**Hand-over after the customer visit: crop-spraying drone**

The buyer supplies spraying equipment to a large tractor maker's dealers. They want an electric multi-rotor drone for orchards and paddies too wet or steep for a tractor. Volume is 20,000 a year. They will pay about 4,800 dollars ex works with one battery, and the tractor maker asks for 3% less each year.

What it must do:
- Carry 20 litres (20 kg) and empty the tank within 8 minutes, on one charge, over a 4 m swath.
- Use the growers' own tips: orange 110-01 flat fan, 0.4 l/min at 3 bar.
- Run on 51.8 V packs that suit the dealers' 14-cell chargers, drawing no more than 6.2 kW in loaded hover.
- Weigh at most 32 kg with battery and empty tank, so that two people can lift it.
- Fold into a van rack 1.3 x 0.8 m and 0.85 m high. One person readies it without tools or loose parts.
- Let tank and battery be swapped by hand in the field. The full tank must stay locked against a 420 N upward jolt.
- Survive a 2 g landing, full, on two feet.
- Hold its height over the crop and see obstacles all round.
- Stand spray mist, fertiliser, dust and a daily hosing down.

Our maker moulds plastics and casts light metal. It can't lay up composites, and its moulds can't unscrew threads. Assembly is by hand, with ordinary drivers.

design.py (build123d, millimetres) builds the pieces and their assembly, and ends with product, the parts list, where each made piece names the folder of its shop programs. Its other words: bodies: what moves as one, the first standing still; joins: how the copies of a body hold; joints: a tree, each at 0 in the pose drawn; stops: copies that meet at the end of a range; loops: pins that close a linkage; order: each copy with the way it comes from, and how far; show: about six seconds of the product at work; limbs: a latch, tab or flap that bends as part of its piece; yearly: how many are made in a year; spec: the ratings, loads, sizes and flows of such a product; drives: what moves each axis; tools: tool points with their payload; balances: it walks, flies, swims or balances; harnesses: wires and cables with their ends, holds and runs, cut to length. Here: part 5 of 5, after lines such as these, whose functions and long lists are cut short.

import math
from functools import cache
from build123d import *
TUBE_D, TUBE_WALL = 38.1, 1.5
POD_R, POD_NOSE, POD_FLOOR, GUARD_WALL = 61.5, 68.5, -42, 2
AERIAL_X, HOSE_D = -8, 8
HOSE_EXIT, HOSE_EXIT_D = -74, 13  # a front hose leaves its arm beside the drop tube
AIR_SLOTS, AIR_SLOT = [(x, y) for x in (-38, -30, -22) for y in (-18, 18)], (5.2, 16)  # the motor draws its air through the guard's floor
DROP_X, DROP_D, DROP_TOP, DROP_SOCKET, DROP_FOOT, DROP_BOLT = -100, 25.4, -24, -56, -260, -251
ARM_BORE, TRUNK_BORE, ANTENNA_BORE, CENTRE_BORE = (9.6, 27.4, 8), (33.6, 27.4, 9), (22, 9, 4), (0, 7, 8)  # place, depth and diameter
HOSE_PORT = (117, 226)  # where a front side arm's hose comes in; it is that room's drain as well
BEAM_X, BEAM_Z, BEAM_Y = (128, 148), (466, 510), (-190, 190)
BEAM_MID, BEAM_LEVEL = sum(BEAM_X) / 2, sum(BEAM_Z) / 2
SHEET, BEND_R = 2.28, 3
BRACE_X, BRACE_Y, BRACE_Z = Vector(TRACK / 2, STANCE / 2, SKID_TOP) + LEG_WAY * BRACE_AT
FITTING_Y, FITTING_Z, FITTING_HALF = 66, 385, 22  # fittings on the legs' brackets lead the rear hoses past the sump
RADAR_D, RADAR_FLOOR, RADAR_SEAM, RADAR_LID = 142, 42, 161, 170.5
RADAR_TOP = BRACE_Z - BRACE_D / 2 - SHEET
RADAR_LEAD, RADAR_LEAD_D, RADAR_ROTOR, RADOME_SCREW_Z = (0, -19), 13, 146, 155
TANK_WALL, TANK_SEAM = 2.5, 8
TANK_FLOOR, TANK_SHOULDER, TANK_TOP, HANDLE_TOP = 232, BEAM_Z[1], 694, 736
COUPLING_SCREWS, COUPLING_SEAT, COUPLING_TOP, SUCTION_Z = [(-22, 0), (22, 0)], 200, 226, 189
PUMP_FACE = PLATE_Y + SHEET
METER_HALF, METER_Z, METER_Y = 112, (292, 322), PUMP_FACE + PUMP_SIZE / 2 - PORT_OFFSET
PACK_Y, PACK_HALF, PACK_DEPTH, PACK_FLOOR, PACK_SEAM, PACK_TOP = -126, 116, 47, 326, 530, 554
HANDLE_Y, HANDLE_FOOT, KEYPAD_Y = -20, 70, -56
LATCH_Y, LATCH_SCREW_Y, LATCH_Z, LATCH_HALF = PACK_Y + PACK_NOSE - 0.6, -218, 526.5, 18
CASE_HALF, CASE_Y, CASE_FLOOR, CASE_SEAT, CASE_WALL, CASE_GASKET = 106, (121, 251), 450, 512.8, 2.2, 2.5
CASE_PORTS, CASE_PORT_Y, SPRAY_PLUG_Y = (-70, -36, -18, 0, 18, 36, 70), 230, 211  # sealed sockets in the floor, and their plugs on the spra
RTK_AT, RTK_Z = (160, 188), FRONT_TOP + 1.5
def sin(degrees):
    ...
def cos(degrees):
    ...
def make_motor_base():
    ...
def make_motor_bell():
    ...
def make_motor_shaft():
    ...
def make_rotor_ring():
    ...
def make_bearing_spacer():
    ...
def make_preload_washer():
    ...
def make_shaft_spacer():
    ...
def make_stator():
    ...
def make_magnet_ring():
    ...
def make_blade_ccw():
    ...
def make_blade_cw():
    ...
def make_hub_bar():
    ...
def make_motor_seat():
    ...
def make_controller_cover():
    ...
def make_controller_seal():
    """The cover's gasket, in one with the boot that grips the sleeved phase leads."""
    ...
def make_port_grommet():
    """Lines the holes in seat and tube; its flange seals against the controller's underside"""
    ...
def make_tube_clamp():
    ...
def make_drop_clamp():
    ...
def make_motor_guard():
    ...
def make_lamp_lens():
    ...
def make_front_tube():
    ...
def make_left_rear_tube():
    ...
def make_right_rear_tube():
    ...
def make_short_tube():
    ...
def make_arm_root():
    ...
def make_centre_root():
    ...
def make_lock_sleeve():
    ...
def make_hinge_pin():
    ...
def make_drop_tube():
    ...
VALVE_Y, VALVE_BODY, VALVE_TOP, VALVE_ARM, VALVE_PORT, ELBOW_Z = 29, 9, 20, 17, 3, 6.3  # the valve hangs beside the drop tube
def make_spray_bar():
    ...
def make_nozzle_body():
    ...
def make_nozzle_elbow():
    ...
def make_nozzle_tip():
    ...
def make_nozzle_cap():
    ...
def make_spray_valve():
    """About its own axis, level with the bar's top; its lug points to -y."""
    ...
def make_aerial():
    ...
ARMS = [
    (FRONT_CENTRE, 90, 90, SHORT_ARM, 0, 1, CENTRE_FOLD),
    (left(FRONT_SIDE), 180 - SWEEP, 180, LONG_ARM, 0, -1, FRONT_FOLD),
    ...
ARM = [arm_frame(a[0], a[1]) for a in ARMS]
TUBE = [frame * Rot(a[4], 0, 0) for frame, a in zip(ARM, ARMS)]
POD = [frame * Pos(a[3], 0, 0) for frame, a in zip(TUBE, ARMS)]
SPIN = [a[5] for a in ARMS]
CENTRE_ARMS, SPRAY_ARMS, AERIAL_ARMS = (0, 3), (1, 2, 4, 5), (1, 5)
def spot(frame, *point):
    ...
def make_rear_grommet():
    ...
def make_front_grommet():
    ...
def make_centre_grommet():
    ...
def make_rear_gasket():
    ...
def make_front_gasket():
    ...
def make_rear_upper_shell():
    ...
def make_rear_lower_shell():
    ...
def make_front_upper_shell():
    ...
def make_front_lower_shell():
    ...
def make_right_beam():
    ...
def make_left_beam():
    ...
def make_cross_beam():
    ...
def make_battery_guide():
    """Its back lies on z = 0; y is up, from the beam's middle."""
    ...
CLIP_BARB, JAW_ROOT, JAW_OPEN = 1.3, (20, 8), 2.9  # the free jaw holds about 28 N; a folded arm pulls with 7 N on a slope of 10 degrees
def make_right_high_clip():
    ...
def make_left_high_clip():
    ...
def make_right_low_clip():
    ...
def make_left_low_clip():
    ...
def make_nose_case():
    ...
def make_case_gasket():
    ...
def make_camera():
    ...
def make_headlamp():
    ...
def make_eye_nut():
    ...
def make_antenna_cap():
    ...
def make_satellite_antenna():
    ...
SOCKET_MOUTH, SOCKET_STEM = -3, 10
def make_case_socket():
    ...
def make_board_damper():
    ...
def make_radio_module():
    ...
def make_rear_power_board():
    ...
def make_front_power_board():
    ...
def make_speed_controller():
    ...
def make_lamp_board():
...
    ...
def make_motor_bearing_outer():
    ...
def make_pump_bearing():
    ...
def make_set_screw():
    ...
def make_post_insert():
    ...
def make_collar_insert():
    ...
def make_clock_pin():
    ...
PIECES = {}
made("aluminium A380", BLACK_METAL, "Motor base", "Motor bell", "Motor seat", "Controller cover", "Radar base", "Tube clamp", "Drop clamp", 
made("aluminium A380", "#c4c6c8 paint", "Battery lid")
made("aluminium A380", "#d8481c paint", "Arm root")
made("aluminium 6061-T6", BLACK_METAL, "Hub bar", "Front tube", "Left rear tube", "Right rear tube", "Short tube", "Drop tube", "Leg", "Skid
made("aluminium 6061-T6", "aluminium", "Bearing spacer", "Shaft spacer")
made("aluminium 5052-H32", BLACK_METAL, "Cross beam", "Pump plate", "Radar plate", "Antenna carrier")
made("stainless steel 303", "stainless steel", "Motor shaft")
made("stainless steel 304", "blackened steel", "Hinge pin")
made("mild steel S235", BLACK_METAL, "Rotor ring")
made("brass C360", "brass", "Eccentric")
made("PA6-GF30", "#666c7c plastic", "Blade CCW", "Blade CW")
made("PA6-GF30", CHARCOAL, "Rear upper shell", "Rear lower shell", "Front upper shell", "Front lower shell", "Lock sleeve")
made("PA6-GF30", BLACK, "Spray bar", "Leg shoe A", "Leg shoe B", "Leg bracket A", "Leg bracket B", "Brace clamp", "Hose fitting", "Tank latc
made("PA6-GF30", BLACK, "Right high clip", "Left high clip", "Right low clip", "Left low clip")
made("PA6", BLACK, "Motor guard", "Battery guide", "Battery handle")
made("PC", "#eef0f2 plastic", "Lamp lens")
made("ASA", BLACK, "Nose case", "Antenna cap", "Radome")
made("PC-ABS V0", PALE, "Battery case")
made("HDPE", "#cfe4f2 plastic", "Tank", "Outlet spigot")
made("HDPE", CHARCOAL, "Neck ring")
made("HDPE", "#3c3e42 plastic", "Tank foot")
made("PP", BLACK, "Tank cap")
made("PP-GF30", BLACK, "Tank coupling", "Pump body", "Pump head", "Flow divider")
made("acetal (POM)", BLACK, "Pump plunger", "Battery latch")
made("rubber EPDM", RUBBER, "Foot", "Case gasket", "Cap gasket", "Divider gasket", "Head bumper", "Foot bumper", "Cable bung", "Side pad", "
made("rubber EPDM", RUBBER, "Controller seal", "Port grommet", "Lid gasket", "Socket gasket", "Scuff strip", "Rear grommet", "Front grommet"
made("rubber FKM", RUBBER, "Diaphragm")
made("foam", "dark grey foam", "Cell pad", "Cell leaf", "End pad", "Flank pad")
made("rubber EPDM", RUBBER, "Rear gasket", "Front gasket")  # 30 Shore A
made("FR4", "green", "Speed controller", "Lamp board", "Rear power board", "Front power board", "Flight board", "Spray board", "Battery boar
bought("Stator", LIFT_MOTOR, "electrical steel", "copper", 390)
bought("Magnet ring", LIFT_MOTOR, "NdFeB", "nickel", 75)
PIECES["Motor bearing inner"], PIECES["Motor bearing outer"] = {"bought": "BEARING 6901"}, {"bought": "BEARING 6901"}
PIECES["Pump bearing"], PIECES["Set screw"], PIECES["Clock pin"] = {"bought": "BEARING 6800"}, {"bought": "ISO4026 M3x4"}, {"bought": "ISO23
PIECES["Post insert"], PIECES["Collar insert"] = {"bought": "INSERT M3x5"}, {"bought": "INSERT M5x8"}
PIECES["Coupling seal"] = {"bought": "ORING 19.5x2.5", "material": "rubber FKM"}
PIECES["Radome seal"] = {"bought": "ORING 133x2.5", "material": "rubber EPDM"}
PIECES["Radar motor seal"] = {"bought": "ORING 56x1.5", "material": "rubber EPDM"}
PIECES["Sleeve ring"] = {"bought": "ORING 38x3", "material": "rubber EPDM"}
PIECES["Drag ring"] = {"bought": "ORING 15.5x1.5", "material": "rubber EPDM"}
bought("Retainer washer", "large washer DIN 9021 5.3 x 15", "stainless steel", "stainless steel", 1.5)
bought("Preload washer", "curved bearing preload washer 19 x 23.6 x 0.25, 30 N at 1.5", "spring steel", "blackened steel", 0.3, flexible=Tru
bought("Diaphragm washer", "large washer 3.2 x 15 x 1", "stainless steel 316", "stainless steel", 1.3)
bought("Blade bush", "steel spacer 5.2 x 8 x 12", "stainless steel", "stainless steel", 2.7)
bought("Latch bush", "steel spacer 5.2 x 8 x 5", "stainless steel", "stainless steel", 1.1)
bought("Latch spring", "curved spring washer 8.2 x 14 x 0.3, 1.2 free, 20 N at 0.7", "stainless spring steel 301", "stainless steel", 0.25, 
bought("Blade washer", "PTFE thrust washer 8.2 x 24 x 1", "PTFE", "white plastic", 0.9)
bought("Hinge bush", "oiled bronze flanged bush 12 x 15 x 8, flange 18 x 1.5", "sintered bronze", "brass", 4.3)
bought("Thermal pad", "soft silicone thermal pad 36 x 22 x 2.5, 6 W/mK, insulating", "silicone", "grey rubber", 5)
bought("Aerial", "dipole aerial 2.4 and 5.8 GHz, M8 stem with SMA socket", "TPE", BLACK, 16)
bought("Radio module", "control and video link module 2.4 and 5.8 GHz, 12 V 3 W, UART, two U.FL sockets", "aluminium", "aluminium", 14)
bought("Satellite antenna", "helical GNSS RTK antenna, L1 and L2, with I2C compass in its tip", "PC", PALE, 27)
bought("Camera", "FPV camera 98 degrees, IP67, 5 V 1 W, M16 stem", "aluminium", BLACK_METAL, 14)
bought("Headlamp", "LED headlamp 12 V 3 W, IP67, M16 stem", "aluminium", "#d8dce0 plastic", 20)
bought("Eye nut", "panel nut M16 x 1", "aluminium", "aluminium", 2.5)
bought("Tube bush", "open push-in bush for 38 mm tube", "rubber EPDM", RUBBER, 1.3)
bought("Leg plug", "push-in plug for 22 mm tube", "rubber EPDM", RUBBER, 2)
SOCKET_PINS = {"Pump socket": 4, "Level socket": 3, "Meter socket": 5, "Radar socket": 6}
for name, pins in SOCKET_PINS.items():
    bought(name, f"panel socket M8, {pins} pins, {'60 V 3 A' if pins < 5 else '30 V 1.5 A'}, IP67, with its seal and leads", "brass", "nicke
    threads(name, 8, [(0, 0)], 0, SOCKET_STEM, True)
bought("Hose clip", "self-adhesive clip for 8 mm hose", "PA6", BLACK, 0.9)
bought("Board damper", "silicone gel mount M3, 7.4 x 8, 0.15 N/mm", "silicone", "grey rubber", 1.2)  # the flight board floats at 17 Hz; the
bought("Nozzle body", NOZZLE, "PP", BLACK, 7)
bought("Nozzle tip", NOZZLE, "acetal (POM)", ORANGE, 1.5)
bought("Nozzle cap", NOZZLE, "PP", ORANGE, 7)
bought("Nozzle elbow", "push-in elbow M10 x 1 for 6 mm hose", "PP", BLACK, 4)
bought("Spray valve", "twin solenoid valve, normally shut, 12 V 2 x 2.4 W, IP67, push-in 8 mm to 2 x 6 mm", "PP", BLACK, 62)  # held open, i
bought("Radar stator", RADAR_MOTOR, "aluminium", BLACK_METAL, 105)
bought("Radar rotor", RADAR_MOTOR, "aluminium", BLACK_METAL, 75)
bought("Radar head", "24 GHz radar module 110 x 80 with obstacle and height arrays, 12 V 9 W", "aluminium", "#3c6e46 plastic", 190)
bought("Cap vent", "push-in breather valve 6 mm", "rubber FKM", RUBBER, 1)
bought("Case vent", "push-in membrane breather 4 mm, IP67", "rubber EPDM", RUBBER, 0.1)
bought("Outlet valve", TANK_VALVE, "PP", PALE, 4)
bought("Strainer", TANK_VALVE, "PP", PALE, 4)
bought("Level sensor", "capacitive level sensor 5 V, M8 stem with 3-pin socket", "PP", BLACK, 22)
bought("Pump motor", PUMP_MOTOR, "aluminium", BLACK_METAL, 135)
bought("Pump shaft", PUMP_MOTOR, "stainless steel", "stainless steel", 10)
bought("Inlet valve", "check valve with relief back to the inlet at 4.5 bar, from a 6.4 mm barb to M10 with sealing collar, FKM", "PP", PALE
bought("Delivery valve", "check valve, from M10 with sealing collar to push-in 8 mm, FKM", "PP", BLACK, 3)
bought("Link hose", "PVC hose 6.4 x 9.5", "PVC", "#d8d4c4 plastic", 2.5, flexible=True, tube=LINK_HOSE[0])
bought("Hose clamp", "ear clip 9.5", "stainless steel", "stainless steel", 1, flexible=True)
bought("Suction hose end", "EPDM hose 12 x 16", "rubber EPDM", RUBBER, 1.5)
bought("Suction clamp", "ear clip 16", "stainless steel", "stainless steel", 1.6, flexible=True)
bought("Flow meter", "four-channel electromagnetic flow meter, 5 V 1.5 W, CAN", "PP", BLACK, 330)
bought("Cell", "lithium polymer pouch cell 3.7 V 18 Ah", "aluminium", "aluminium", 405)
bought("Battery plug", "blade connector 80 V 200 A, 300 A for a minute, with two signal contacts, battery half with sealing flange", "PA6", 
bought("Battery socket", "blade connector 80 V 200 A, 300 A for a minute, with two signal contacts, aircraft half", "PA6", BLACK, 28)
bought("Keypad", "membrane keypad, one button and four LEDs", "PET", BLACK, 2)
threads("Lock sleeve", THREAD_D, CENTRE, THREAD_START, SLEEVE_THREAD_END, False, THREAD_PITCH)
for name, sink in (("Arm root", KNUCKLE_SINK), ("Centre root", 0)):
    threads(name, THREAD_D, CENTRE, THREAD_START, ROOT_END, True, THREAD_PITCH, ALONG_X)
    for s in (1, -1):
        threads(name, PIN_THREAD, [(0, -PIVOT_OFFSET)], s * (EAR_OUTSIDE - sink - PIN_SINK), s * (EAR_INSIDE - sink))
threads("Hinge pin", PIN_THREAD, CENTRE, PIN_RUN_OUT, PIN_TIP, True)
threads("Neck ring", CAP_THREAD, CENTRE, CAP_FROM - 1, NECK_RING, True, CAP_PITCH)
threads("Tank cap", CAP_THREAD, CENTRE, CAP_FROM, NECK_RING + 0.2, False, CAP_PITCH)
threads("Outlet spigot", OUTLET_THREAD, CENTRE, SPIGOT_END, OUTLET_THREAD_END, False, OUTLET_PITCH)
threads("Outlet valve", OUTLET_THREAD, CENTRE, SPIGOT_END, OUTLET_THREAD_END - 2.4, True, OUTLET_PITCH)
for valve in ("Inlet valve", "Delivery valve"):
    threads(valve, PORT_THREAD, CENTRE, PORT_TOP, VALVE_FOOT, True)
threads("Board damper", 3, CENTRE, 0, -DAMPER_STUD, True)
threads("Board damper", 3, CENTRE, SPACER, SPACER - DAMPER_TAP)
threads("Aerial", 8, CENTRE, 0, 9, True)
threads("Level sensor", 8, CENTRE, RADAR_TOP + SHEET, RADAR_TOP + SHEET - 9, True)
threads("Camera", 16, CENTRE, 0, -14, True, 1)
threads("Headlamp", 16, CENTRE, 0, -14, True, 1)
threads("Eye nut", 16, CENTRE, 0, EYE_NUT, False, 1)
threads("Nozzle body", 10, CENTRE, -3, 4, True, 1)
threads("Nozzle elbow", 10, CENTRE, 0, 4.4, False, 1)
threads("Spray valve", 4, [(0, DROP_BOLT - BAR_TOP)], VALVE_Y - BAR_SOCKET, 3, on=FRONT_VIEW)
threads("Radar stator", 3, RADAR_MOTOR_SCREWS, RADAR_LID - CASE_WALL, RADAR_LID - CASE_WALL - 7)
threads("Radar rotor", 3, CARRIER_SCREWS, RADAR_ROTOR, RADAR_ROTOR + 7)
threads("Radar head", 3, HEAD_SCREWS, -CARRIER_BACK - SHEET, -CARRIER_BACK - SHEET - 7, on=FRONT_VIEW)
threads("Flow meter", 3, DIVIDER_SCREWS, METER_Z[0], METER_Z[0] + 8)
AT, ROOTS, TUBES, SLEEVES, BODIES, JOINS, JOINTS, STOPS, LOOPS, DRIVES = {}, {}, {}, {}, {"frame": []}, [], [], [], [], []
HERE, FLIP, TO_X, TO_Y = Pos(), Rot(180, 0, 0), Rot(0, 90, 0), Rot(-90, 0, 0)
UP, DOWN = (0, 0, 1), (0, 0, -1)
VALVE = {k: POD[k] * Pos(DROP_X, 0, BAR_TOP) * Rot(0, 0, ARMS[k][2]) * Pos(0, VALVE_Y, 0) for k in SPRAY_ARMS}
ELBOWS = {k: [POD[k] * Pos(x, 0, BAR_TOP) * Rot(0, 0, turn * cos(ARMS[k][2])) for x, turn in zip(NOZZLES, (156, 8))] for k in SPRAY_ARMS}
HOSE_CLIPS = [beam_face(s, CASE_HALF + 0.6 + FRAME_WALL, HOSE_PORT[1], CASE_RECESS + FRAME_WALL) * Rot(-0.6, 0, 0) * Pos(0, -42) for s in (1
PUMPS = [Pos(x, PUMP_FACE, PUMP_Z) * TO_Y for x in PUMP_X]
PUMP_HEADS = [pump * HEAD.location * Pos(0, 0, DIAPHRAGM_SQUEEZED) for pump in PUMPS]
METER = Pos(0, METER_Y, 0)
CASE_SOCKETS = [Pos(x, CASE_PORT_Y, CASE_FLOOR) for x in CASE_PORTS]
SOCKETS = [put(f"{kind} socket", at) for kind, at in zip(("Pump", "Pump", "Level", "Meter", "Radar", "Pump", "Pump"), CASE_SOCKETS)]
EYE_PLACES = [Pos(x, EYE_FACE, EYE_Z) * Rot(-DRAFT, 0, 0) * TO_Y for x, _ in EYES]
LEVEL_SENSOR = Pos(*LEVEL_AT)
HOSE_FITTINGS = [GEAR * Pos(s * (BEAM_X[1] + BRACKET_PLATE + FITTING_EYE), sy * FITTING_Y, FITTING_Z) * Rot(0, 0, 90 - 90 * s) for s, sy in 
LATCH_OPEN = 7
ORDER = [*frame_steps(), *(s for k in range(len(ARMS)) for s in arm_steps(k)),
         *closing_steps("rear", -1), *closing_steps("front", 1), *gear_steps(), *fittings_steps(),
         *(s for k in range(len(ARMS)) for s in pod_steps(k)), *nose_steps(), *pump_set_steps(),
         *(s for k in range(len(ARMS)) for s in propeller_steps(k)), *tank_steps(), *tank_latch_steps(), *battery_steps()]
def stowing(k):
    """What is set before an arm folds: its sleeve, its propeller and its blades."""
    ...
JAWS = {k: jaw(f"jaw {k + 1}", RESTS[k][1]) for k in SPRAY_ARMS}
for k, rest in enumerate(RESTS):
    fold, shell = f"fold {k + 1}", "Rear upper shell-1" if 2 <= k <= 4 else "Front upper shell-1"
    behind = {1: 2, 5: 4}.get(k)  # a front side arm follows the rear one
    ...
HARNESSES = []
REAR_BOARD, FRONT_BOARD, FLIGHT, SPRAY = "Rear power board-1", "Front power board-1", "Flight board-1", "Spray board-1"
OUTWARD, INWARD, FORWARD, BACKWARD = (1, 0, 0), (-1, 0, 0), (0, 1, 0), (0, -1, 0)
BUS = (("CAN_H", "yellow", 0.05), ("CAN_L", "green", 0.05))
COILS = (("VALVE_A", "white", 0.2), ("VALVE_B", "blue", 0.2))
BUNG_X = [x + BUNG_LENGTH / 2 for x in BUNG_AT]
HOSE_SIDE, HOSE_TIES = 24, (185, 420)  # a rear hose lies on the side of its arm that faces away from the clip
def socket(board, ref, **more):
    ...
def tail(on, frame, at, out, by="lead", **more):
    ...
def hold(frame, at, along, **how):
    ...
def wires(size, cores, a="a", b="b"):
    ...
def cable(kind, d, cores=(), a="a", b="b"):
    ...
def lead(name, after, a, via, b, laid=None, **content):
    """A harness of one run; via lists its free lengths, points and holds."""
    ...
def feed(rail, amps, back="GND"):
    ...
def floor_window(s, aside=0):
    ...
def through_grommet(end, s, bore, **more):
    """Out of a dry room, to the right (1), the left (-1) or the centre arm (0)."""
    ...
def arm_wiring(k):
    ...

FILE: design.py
def frame_wiring():
    for s, hand, trunk, satellite, compass, n in ((1, "Right", "J4", "J6", "J8", 1), (-1, "Left", "J5", "J5", "J7", 2)):
        x, antenna = s * BEAM_MID, f"Satellite antenna-{n}"
        mouths = {name: hold(HERE, (x - s * 1.3, y, BEAM_LEVEL), FORWARD, by="glue", on=f"{hand} beam-1") for name, y in (("rear", BEAM_Y[0] + 4), ("front", BEAM_Y[1] - 4))}
        mouths |= {"rear wall": through_grommet("rear", s, TRUNK_BORE), "front wall": through_grommet("front", s, TRUNK_BORE, after="@front frame")}
        # the front plugs go on once the leads are through the beam; the bus runs with the right pair
        ends = {"a": socket(REAR_BOARD, trunk), "b": socket(FRONT_BOARD, trunk, after="@front frame", fitted_in_place=True)}
        runs = [["a", 13, "rear wall"], ["rear wall", 60, "rear"], {"via": ["rear", 373, "front"], "cover": "braid"}, ["front", 90, (x, 208, 506), "front wall"], ["front wall", 13, "b"]]
        cores = wires("AWG10", feed(f"TRUNK{trunk[1]}>VBAT", 31.5)[::-1])
        if s > 0:
            ends |= {"c": socket(REAR_BOARD, "J9"), "d": socket(FRONT_BOARD, "J9", after="@front frame", fitted_in_place=True)}
            runs += [{"via": [plug, 80, wall], "cover": "twisted"} for plug, wall in (("c", "rear wall"), ("d", "front wall"))]
            cores += wires("AWG26", BUS, "c", "d")
        HARNESSES.append({"name": f"{hand} trunk", "after": "@rear frame", "ends": ends, "holds": mouths, "runs": runs, "wires": cores})
        ends = {"antenna": tail(antenna, HERE, (s * RTK_AT[0], RTK_AT[1], RTK_Z - 0.8), DOWN),
                "receiver": socket(FLIGHT, satellite, exit=BACKWARD, keyed="label"), "heading": socket(FLIGHT, compass, keyed="label")}
        runs = [["antenna", 115, "wall"], ["wall", 138, floor_window(s, 8), "receiver"], {"via": ["wall", 126, floor_window(s, 4), "heading"], "cover": "twisted"}]
        cores = (*feed("+3V3", 0.01), (f"SCL_{hand[0]}", "white", 0.01), (f"SDA_{hand[0]}", "blue", 0.01))
        HARNESSES.append({"name": f"{hand} antenna", "after": antenna, "ends": ends, "holds": {"wall": through_grommet("front", s, ANTENNA_BORE)}, "runs": runs,
                          "cables": cable("coax", 1.13, a="antenna", b="receiver"), "wires": wires("AWG28", cores, "antenna", "heading")})
    for s, name, ref, board, inlet, amps in ((1, "Spray", "J10", SPRAY, "J8", 2.5), (-1, "Flight", "J11", FLIGHT, "J1", 0.3)):
        lead(f"{name} link", "@front frame", socket(FRONT_BOARD, ref, keyed="label"), [130, (s * 38, 160, 556), floor_window(s)], socket(board, inlet, keyed="label"),
             wires=wires("AWG22", feed(f"VBAT_{name.upper()}>VBAT", amps) + BUS))
    for n, ref, at in ((1, "J3", EYE_PLACES[0]), (2, "J4", EYE_PLACES[2])):
        lead(f"Headlamp {n}", "@flight board", tail(f"Headlamp-{n}", at, (0, 0, -14), DOWN), [46], socket(FLIGHT, ref), wires=wires("AWG26", feed("+12V", 0.25, "LAMPS")))
    lead("Camera", "@flight board", tail("Camera-1", EYE_PLACES[1], (0, 0, -14), DOWN), [37], socket(FLIGHT, "J2"), wires=wires("AWG26", (*feed("+5V", 0.2), ("VIDEO", "yellow", 0.01))))
    keys = [("GND", "black", 0.02), ("BUTTON", "white", 0.01), *((f"LED{n}", "grey", 0.01) for n in (1, 2, 3, 4))]
    lead("Keypad", "@battery board", tail("Keypad-1", PACK, (0, KEYPAD_Y, PACK_TOP), DOWN), [85], socket("Battery board-1", "J2"), wires=wires("AWG28", keys))


def spray_lead(name, start, via, port, ref, cores, **more):
    """A unit plugs in under the nose case; the socket's own leads loop round to the spray board."""
    n = CASE_PORTS.index(port)
    on, place = SOCKETS[n], CASE_SOCKETS[n]
    plug = tail(on, place, (0, 0, SOCKET_MOUTH), DOWN, f"M8 {SOCKET_PINS[on.split('-')[0]]}", keyed="label")
    lead(name, "@pump set", start, via, plug, cables=cable(f"{len(cores)}x0.14 cable", 4.4 if len(cores) > 4 else 3.9, cores), **more)
    loop = [(port + 8, SPRAY_PLUG_Y, CASE_FLOOR + 8), (port + 6, SPRAY_PLUG_Y - 16, CASE_FLOOR + 8), (port - 2, SPRAY_PLUG_Y - 12, CASE_FLOOR + 6)]
    lead(f"{name} socket", "Eye nut-1", tail(on, place, (0, -4, SOCKET_STEM - 1.5), BACKWARD), [62, *loop], socket(SPRAY, ref, keyed="label"), wires=wires("AWG28", cores))

def spray_wiring():
    face, level = METER_Y - PUMP_FACE, sum(METER_Z) / 2
    for n, (pump, port, length) in enumerate(zip(PUMPS, CASE_PORTS[:2] + CASE_PORTS[5:], (90, 88, 88, 90)), 1):
        spray_lead(f"Pump {n}", tail(f"Pump motor-{n}", pump, (0, 18, PUMP_MOTOR_END - 8), FORWARD), [length], port, f"J{n}",
                   (*feed(f"PUMP{n}", 0.5), (f"SPEED{n}", "white", 0.01), (f"TACHO{n}", "blue", 0.01)))
    spray_lead("Meter", tail("Flow meter-1", METER, (0, face, level), FORWARD), [160], CASE_PORTS[3], "J6", (*feed("+5V", 0.3), *BUS, ("GND", "grey", 0.05)))
    for s, name, start, via, ref, cores in (
            (1, "Radar", tail("Radar stator-1", GEAR, (*RADAR_LEAD, RADAR_LID + 2), UP), [195, (50, 0, 190)], "J7", feed("+12V", 0.75) + feed("+12VM", 1) + BUS),
            (-1, "Level", tail("Level sensor-1", LEVEL_SENSOR, (0, 0, RADAR_TOP + SHEET - 9), DOWN, "M8 3"), [140, (-66, 78, 118)], "J5", (*feed("+5V", 0.01), ("LEVEL", "white", 0.01)))):
        port = CASE_PORTS[3 + s]
        holds = {"tie": hold(GEAR, (s * 74, BRACE_Y - 8.3, BRACE_Z + 8.3), (-s, 0.6, 0.6), tie="Brace-1"), "pad": hold(METER, (port, face + 2.4, level), UP, by="tape", on="Flow meter-1")}
        spray_lead(name, start, [*via, "tie", 150, "pad", 147], port, ref, cores, holds=holds)


def front_hose(k, s):
    """Up through the frame's haunch, through hinge and arm, out through a bead of sealant in the clamp, and down in a bow beside the drop tube."""
    holds = {"bung": hold(TUBE[k], (BUNG_X[k], 0, -BUNG_HOSE), OUTWARD, by=f"Cable bung-{k + 1}"),
             "clip": hold(HOSE_CLIPS[s < 0], (0, 0, CLIP_EYE), FORWARD, by=f"Hose clip-{1 + (s < 0)}"),
             "exit": hold(POD[k], (HOSE_EXIT, 0, -20.5), (0.45, 0, -1), by="glue", on=f"Drop clamp-{SPRAY_ARMS.index(k) + 1}")}
    return [235, (s * 106, 188, 322), (s * HOSE_PORT[0], HOSE_PORT[1], 420), "clip", 266, (s * 140, 218, 540), (s * 175, 180, 548), spot(ARM[k], 0, 11 * s, -6), "bung",
            545, spot(POD[k], DROP_X - 25, 0, 10), "exit", 216], holds


def rear_hose(k, s):
    """Through the fittings beside the sump, under the hinge and along the arm."""
    r = (TUBE_D + HOSE_D) / 2 + 0.1
    holds = {name: hold(TUBE[k], (x, -s * r * cos(HOSE_SIDE), -r * sin(HOSE_SIDE)), OUTWARD, tie=TUBES[k]) for name, x in zip(("root", "tip"), HOSE_TIES)}
    for name, sy in (("front", 1), ("rear", -1)):
        n = CORNERS.index((s, sy))
        holds[name] = hold(HOSE_FITTINGS[n], (0, 0, 0), (0, -s, 0), by=f"Hose fitting-{n + 1}")
    return [305, (s * 70, 178, 308), (s * 150, 165, 335), "front", 2 * FITTING_Y, "rear", 346, (s * 185, -212, 392), "root", HOSE_TIES[1] - HOSE_TIES[0] + 1, "tip", 300], holds


def plumbing():
    lead("Suction hose", "@pump set", tail("Tank coupling-1", OUTLET, (0, SUCTION_TAIL, SUCTION_Z + 1.4), FORWARD, "fitting"), [131],
         tail("Flow divider-1", METER, (0, -1.4, DIVIDER_FACE - DIVIDER_TAIL), DOWN, "fitting"), cables=cable("black EPDM hose 16x12", 16))
    for n, (k, pump) in enumerate(zip(SPRAY_ARMS, PUMP_HEADS), 1):
        s, side, valve = 1 if k > 3 else -1, cos(ARMS[k][2]), f"Spray valve-{n}"
        (via, holds), colour = (front_hose(k, s), "white") if k in AERIAL_ARMS else (rear_hose(k, s), "black")
        # a front hose is drawn through its bung on the bench, and lies in the frame before that is closed
        lead(f"Delivery hose {n}", f"Cable bung-{k + 1}" if k in AERIAL_ARMS else "@pump set", tail(f"Delivery valve-{n}", pump, (*PORTS[1], VALVE_TAIL), UP, "fitting"), via,
             tail(valve, VALVE[k], (0, 0, VALVE_TOP), UP, "fitting"), holds=holds, cables=cable(f"{colour} PU hose 8x5", HOSE_D))
        strap = {"tie": hold(POD[k], (DROP_X, side * (DROP_D / 2 + 1.9), -130), UP, tie=f"Drop tube-{n}")}
        lead(f"Valve {n}", valve, tail(valve, VALVE[k], (9, 0, VALVE_BODY), UP), [110, "tie", 185, spot(POD[k], *AIR_SLOTS[2 + (side > 0)], POD_FLOOR)], socket(f"Lamp board-{k + 1}", "J2"),
             holds=strap, cables=cable("3x0.14 cable", 3.5, (("+12V", "red", 0.4), *COILS)))
        for m, toward, elbow, length in zip((2 * n - 1, 2 * n), (side, -side), ELBOWS[k], (74, 158)):
            lead(f"Nozzle hose {m}", valve, tail(valve, VALVE[k], (toward * VALVE_ARM, 0, VALVE_PORT), (toward, 0, 0), "fitting"), [length],
                 tail(f"Nozzle elbow-{m}", elbow, (16, 0, ELBOW_Z), OUTWARD, "fitting"), cables=cable(f"{colour} PU hose 6x4", 6))


for k in range(len(ARMS)):
    arm_wiring(k)
frame_wiring()
spray_wiring()
plumbing()


def placed(name, piece):
    return [place * piece for place in AT[name]]


if __name__ == "__main__":
    assembly = Compound(children=[
        *placed("Right beam", make_right_beam()),  # Right beam
        *placed("Left beam", make_left_beam()),  # Left beam
        *placed("Cross beam", make_cross_beam()),  # Cross beam
        *placed("Back pad", make_back_pad()),  # Back pad
        *placed("Battery guide", make_battery_guide()),  # Battery guide
        *placed("Button screw M4x8", standard("Button screw M4x8")),  # Button screw M4x8
        *placed("Side pad", make_side_pad()),  # Side pad
        *placed("Rear power board", make_rear_power_board()),  # Rear power board
        *placed("Battery socket", make_battery_socket()),  # Battery socket
        *placed("Rear upper shell", make_rear_upper_shell()),  # Rear upper shell
        *placed("Tapping screw 2.9x9.5", standard("Tapping screw 2.9x9.5")),  # Tapping screw 2.9x9.5
        *placed("Front lower shell", make_front_lower_shell()),  # Front lower shell
        *placed("Front power board", make_front_power_board()),  # Front power board
        *placed("Tapping screw 2.9x6.5", standard("Tapping screw 2.9x6.5")),  # Tapping screw 2.9x6.5
        *placed("Cap screw M5x10", standard("Cap screw M5x10")),  # Cap screw M5x10
        *placed("Arm root", make_arm_root()),  # Arm root
        *placed("Centre root", make_centre_root()),  # Centre root
        *placed("Short tube", make_short_tube()),  # Short tube
        *placed("Cable bung", make_cable_bung()),  # Cable bung
        *placed("Hinge bush", make_hinge_bush()),  # Hinge bush
        *placed("Collar insert", make_collar_insert()),  # Collar insert
        *placed("Socket gasket", make_socket_gasket()),  # Socket gasket
        *placed("Clock pin", make_clock_pin()),  # Clock pin
        *placed("Front tube", make_front_tube()),  # Front tube
        *placed("Left rear tube", make_left_rear_tube()),  # Left rear tube
        *placed("Right rear tube", make_right_rear_tube()),  # Right rear tube
        *placed("Rear lower shell", make_rear_lower_shell()),  # Rear lower shell
        *placed("Tapping screw 4.2x16", standard("Tapping screw 4.2x16")),  # Tapping screw 4.2x16
        *placed("Tapping screw 3.5x16", standard("Tapping screw 3.5x16")),  # Tapping screw 3.5x16
        *placed("Rear grommet", make_rear_grommet()),  # Rear grommet
        *placed("Front grommet", make_front_grommet()),  # Front grommet
        *placed("Centre grommet", make_centre_grommet()),  # Centre grommet
        *placed("Rear gasket", make_rear_gasket()),  # Rear gasket
        *placed("Front gasket", make_front_gasket()),  # Front gasket
        *placed("Hinge pin", make_hinge_pin()),  # Hinge pin
        *placed("Front upper shell", make_front_upper_shell()),  # Front upper shell
        *placed("Leg", make_leg()),  # Leg
        *placed("Leg bracket A", make_leg_bracket_a()),  # Leg bracket A
        *placed("Button screw M4x10", standard("Button screw M4x10")),  # Button screw M4x10
        *placed("Tube bush", make_tube_bush()),  # Tube bush
        *placed("Leg plug", make_leg_plug()),  # Leg plug
        *placed("Cap screw M5x40", standard("Cap screw M5x40")),  # Cap screw M5x40
        *placed("Lock nut M5", standard("Lock nut M5")),  # Lock nut M5
        *placed("Brace clamp", make_brace_clamp()),  # Brace clamp
        *placed("Leg shoe A", make_leg_shoe_a()),  # Leg shoe A
        *placed("Leg bracket B", make_leg_bracket_b()),  # Leg bracket B
        *placed("Hose fitting", make_hose_fitting()),  # Hose fitting
        *placed("Leg shoe B", make_leg_shoe_b()),  # Leg shoe B
        *placed("Radar plate", make_radar_plate()),  # Radar plate
        *placed("Level sensor", make_level_sensor()),  # Level sensor
        *placed("Thin nut M8", standard("Thin nut M8")),  # Thin nut M8
        *placed("Tank coupling", make_tank_coupling()),  # Tank coupling
        *placed("Button screw M4x12", standard("Button screw M4x12")),  # Button screw M4x12
        *placed("Lock nut M4", standard("Lock nut M4")),  # Lock nut M4
        *placed("Suction hose end", make_suction_hose_end()),  # Suction hose end
        *placed("Suction clamp", make_suction_clamp()),  # Suction clamp
        *placed("Radar stator", make_radar_stator()),  # Radar stator
        *placed("Radar rotor", make_radar_rotor()),  # Radar rotor
        *placed("Radar base", make_radar_base()),  # Radar base
        *placed("Button screw M3x8", standard("Button screw M3x8")),  # Button screw M3x8
        *placed("Antenna carrier", make_antenna_carrier()),  # Antenna carrier
        *placed("Radar head", make_radar_head()),  # Radar head
        *placed("Radome", make_radome()),  # Radome
        *placed("Radome seal", standard("Radome seal")),  # Radome seal
        *placed("Radar motor seal", standard("Radar motor seal")),  # Radar motor seal
        *placed("Button screw M3x6", standard("Button screw M3x6")),  # Button screw M3x6
        *placed("Cap screw M4x10", standard("Cap screw M4x10")),  # Cap screw M4x10
        *placed("Skid", make_skid()),  # Skid
        *placed("Button screw M4x25", standard("Button screw M4x25")),  # Button screw M4x25
        *placed("Foot", make_foot()),  # Foot
        *placed("Tapping screw 4.2x9.5", standard("Tapping screw 4.2x9.5")),  # Tapping screw 4.2x9.5
        *placed("Brace", make_brace()),  # Brace
        *placed("Cap screw M4x35", standard("Cap screw M4x35")),  # Cap screw M4x35
        *placed("Cap screw M4x30", standard("Cap screw M4x30")),  # Cap screw M4x30
        *placed("Right high clip", make_right_high_clip()),  # Right high clip
        *placed("Right low clip", make_right_low_clip()),  # Right low clip
        *placed("Left high clip", make_left_high_clip()),  # Left high clip
        *placed("Left low clip", make_left_low_clip()),  # Left low clip
        *placed("Hose clip", make_hose_clip()),  # Hose clip
        *placed("Satellite antenna", make_satellite_antenna()),  # Satellite antenna
        *placed("Antenna cap", make_antenna_cap()),  # Antenna cap
        *placed("Battery latch", make_battery_latch()),  # Battery latch
        *placed("Motor seat", make_motor_seat()),  # Motor seat
        *placed("Sleeve ring", standard("Sleeve ring")),  # Sleeve ring
        *placed("Lock sleeve", make_lock_sleeve()),  # Lock sleeve
        *placed("Motor base", make_motor_base()),  # Motor base
        *placed("Motor bell", make_motor_bell()),  # Motor bell
        *placed("Stator", make_stator()),  # Stator
        *placed("Motor shaft", make_motor_shaft()),  # Motor shaft
        *placed("Rotor ring", make_rotor_ring()),  # Rotor ring
        *placed("Magnet ring", make_magnet_ring()),  # Magnet ring
        *placed("Motor bearing outer", make_motor_bearing_outer()),  # Motor bearing outer
        *placed("Motor bearing inner", make_motor_bearing_inner()),  # Motor bearing inner
        *placed("Bearing spacer", make_bearing_spacer()),  # Bearing spacer
        *placed("Shaft spacer", make_shaft_spacer()),  # Shaft spacer
        *placed("Retainer washer", make_retainer_washer()),  # Retainer washer
        *placed("Button screw M5x10", standard("Button screw M5x10")),  # Button screw M5x10
        *placed("Thermal pad", make_thermal_pad()),  # Thermal pad
        *placed("Tube clamp", make_tube_clamp()),  # Tube clamp
        *placed("Preload washer", make_preload_washer()),  # Preload washer
        *placed("Controller seal", make_controller_seal()),  # Controller seal
        *placed("Port grommet", make_port_grommet()),  # Port grommet
        *placed("Button screw M4x16", standard("Button screw M4x16")),  # Button screw M4x16
        *placed("Speed controller", make_speed_controller()),  # Speed controller
        *placed("Motor guard", make_motor_guard()),  # Motor guard
        *placed("Lamp lens", make_lamp_lens()),  # Lamp lens
        *placed("Lamp board", make_lamp_board()),  # Lamp board
        *placed("Controller cover", make_controller_cover()),  # Controller cover
        *placed("Drop clamp", make_drop_clamp()),  # Drop clamp
        *placed("Aerial", make_aerial()),  # Aerial
        *placed("Spray bar", make_spray_bar()),  # Spray bar
        *placed("Nozzle body", make_nozzle_body()),  # Nozzle body
        *placed("Nozzle tip", make_nozzle_tip()),  # Nozzle tip
        *placed("Nozzle cap", make_nozzle_cap()),  # Nozzle cap
        *placed("Nozzle elbow", make_nozzle_elbow()),  # Nozzle elbow
        *placed("Drop tube", make_drop_tube()),  # Drop tube
        *placed("Cap screw M4x20", standard("Cap screw M4x20")),  # Cap screw M4x20
        *placed("Spray valve", make_spray_valve()),  # Spray valve
        *placed("Nose case", make_nose_case()),  # Nose case
        *placed("Post insert", make_post_insert()),  # Post insert
        *placed("Pump socket", make_case_socket()),  # Pump socket
        *placed("Level socket", make_case_socket()),  # Level socket
        *placed("Meter socket", make_case_socket()),  # Meter socket
        *placed("Radar socket", make_case_socket()),  # Radar socket
        *placed("Headlamp", make_headlamp()),  # Headlamp
        *placed("Camera", make_camera()),  # Camera
        *placed("Eye nut", make_eye_nut()),  # Eye nut
        *placed("Spray board", make_spray_board()),  # Spray board
        *placed("Board damper", make_board_damper()),  # Board damper
        *placed("Radio module", make_radio_module()),  # Radio module
        *placed("Flight board", make_flight_board()),  # Flight board
        *placed("Button screw M3x5", standard("Button screw M3x5")),  # Button screw M3x5
        *placed("Case gasket", make_case_gasket()),  # Case gasket
        *placed("Tapping screw 3.5x13", standard("Tapping screw 3.5x13")),  # Tapping screw 3.5x13
        *placed("Flow meter", make_flow_meter()),  # Flow meter
        *placed("Link hose", make_link_hose()),  # Link hose
        *placed("Hose clamp", make_hose_clamp()),  # Hose clamp
        *placed("Divider gasket", make_divider_gasket()),  # Divider gasket
        *placed("Flow divider", make_flow_divider()),  # Flow divider
        *placed("Cap screw M3x10", standard("Cap screw M3x10")),  # Cap screw M3x10
        *placed("Pump plate", make_pump_plate()),  # Pump plate
        *placed("Pump motor", make_pump_motor()),  # Pump motor
        *placed("Pump shaft", make_pump_shaft()),  # Pump shaft
        *placed("Eccentric", make_eccentric()),  # Eccentric
        *placed("Pump plunger", make_pump_plunger()),  # Pump plunger
        *placed("Diaphragm", make_diaphragm()),  # Diaphragm
        *placed("Diaphragm washer", make_diaphragm_washer()),  # Diaphragm washer
        *placed("Pump head", make_pump_head()),  # Pump head
        *placed("Set screw", make_set_screw()),  # Set screw
        *placed("Pump bearing", make_pump_bearing()),  # Pump bearing
        *placed("Pump body", make_pump_body()),  # Pump body
        *placed("Tapping screw 2.2x9.5", standard("Tapping screw 2.2x9.5")),  # Tapping screw 2.2x9.5
        *placed("Tapping screw 2.2x13", standard("Tapping screw 2.2x13")),  # Tapping screw 2.2x13
        *placed("Inlet valve", make_inlet_valve()),  # Inlet valve
        *placed("Delivery valve", make_delivery_valve()),  # Delivery valve
        *placed("Button screw M3x10", standard("Button screw M3x10")),  # Button screw M3x10
        *placed("Lock nut M3", standard("Lock nut M3")),  # Lock nut M3
        *placed("Button screw M4x40", standard("Button screw M4x40")),  # Button screw M4x40
        *placed("Cap screw M5x12", standard("Cap screw M5x12")),  # Cap screw M5x12
        *placed("Blade washer", make_blade_washer()),  # Blade washer
        *placed("Drag ring", standard("Drag ring")),  # Drag ring
        *placed("Blade CCW", make_blade_ccw()),  # Blade CCW
        *placed("Blade bush", make_blade_bush()),  # Blade bush
        *placed("Hub bar", make_hub_bar()),  # Hub bar
        *placed("Countersunk screw M5x25", standard("Countersunk screw M5x25")),  # Countersunk screw M5x25
        *placed("Blade CW", make_blade_cw()),  # Blade CW
        *placed("Tank", make_tank()),  # Tank
        *placed("Tank foot", make_tank_foot()),  # Tank foot
        *placed("Tank cap", make_tank_cap()),  # Tank cap
        *placed("Outlet spigot", make_outlet_spigot()),  # Outlet spigot
        *placed("Coupling seal", standard("Coupling seal")),  # Coupling seal
        *placed("Outlet valve", make_outlet_valve()),  # Outlet valve
        *placed("Strainer", make_strainer()),  # Strainer
        *placed("Cap gasket", make_cap_gasket()),  # Cap gasket
        *placed("Cap vent", make_cap_vent()),  # Cap vent
        *placed("Neck ring", make_neck_ring()),  # Neck ring
        *placed("Tank latch", make_tank_latch()),  # Tank latch
        *placed("Latch bush", make_latch_bush()),  # Latch bush
        *placed("Latch spring", make_latch_spring()),  # Latch spring
        *placed("Battery case", make_battery_case()),  # Battery case
        *placed("Battery lid", make_battery_lid()),  # Battery lid
        *placed("Battery board", make_battery_board()),  # Battery board
        *placed("Cell pad", make_cell_pad()),  # Cell pad
        *placed("Cell leaf", make_cell_leaf()),  # Cell leaf
        *placed("End pad", make_end_pad()),  # End pad
        *placed("Flank pad", make_flank_pad()),  # Flank pad
        *placed("Lid gasket", make_lid_gasket()),  # Lid gasket
        *placed("Case vent", make_case_vent()),  # Case vent
        *placed("Scuff strip", make_scuff_strip()),  # Scuff strip
        *placed("Countersunk screw M3x12", standard("Countersunk screw M3x12")),  # Countersunk screw M3x12
        *placed("Battery handle", make_battery_handle()),  # Battery handle
        *placed("Keypad", make_keypad()),  # Keypad
        *placed("Cell", make_cell()),  # Cell
        *placed("Battery plug", make_battery_plug()),  # Battery plug
        *placed("Head bumper", make_head_bumper()),  # Head bumper
        *placed("Foot bumper", make_foot_bumper()),  # Foot bumper
    ])

SPRAYING = {**{f"rotor {k + 1}": 1080 * spin for k, spin in enumerate(SPIN)}, **{f"pump {n + 1}": 1080 for n in range(len(PUMPS))}, "radar": 360}
STOWING = {name: value + SPRAYING.get(name, 0) for k in range(len(ARMS)) for name, value in stowing(k).items()}

product = {
    "name": "Six-rotor crop spraying drone, 20 litres",
    "yearly": 20000,
    "pieces": PIECES,
    "bodies": BODIES,
    "joins": JOINS,
    "joints": JOINTS,
    "stops": STOPS,
    "loops": LOOPS,
    "limbs": [{"name": "latch", "of": "Battery latch-1", "box": [[-LATCH_HALF - 1, -3, LATCH_FOOT + 2], [LATCH_HALF + 1, 6, LATCH_HIGH + 8]],
               "at": [0, LATCH_Y - LATCH_LEAF / 2, LATCH_Z + LATCH_FOOT + 2], "axis": [1, 0, 0], "range": [0, LATCH_OPEN]}, *JAWS.values()],
    "drives": DRIVES,
    "harnesses": HARNESSES,
    "tools": [{"on": "Tank-1", "at": [0, TANK_SEAM, TANK_SHOULDER], "payload_kg": 20}],  # the liquid
    "balances": True,  # it flies
    "order": ORDER,
    "show": [{"light": True, "seconds": 0.3}, {"move": SPRAYING, "seconds": 2.5, "steady": True}, {"move": STOWING | {j["name"]: JAW_OPEN for j in JAWS.values()}, "seconds": 1},
             *({"move": {f"fold {k + 1}": ARMS[k][6] for k in arms}, "seconds": 1} for arms in ((0, 2, 3, 4), (1, 5))),
             {"move": {j["name"]: 0 for j in JAWS.values()}, "seconds": 0.2}],
    "spec": {"grams": 29000, "volts": 51.8, "watts": 6200,  # with the battery and an empty tank; power in loaded hover
             "loads": [{"on": "Tank-1", "newtons": 420, "way": UP, "at": [0, TANK_SEAM, TANK_SHOULDER]}],  # a bounce throws the full tank against its latches
             "flows": [{"of": "water", "bar": 0.05, "in": spot(OUTLET, 0, 0, TANK_FLOOR + 20), "out": spot(OUTLET, 0, SUCTION_TAIL - 2, SUCTION_Z)},
                       {"of": "water", "bar": 3, "in": spot(METER, 0, 0, DIVIDER_FACE - DIVIDER_TAIL + 2), "out": spot(PUMP_HEADS[1], *PORTS[1], VALVE_TAIL - 2)}]},
}
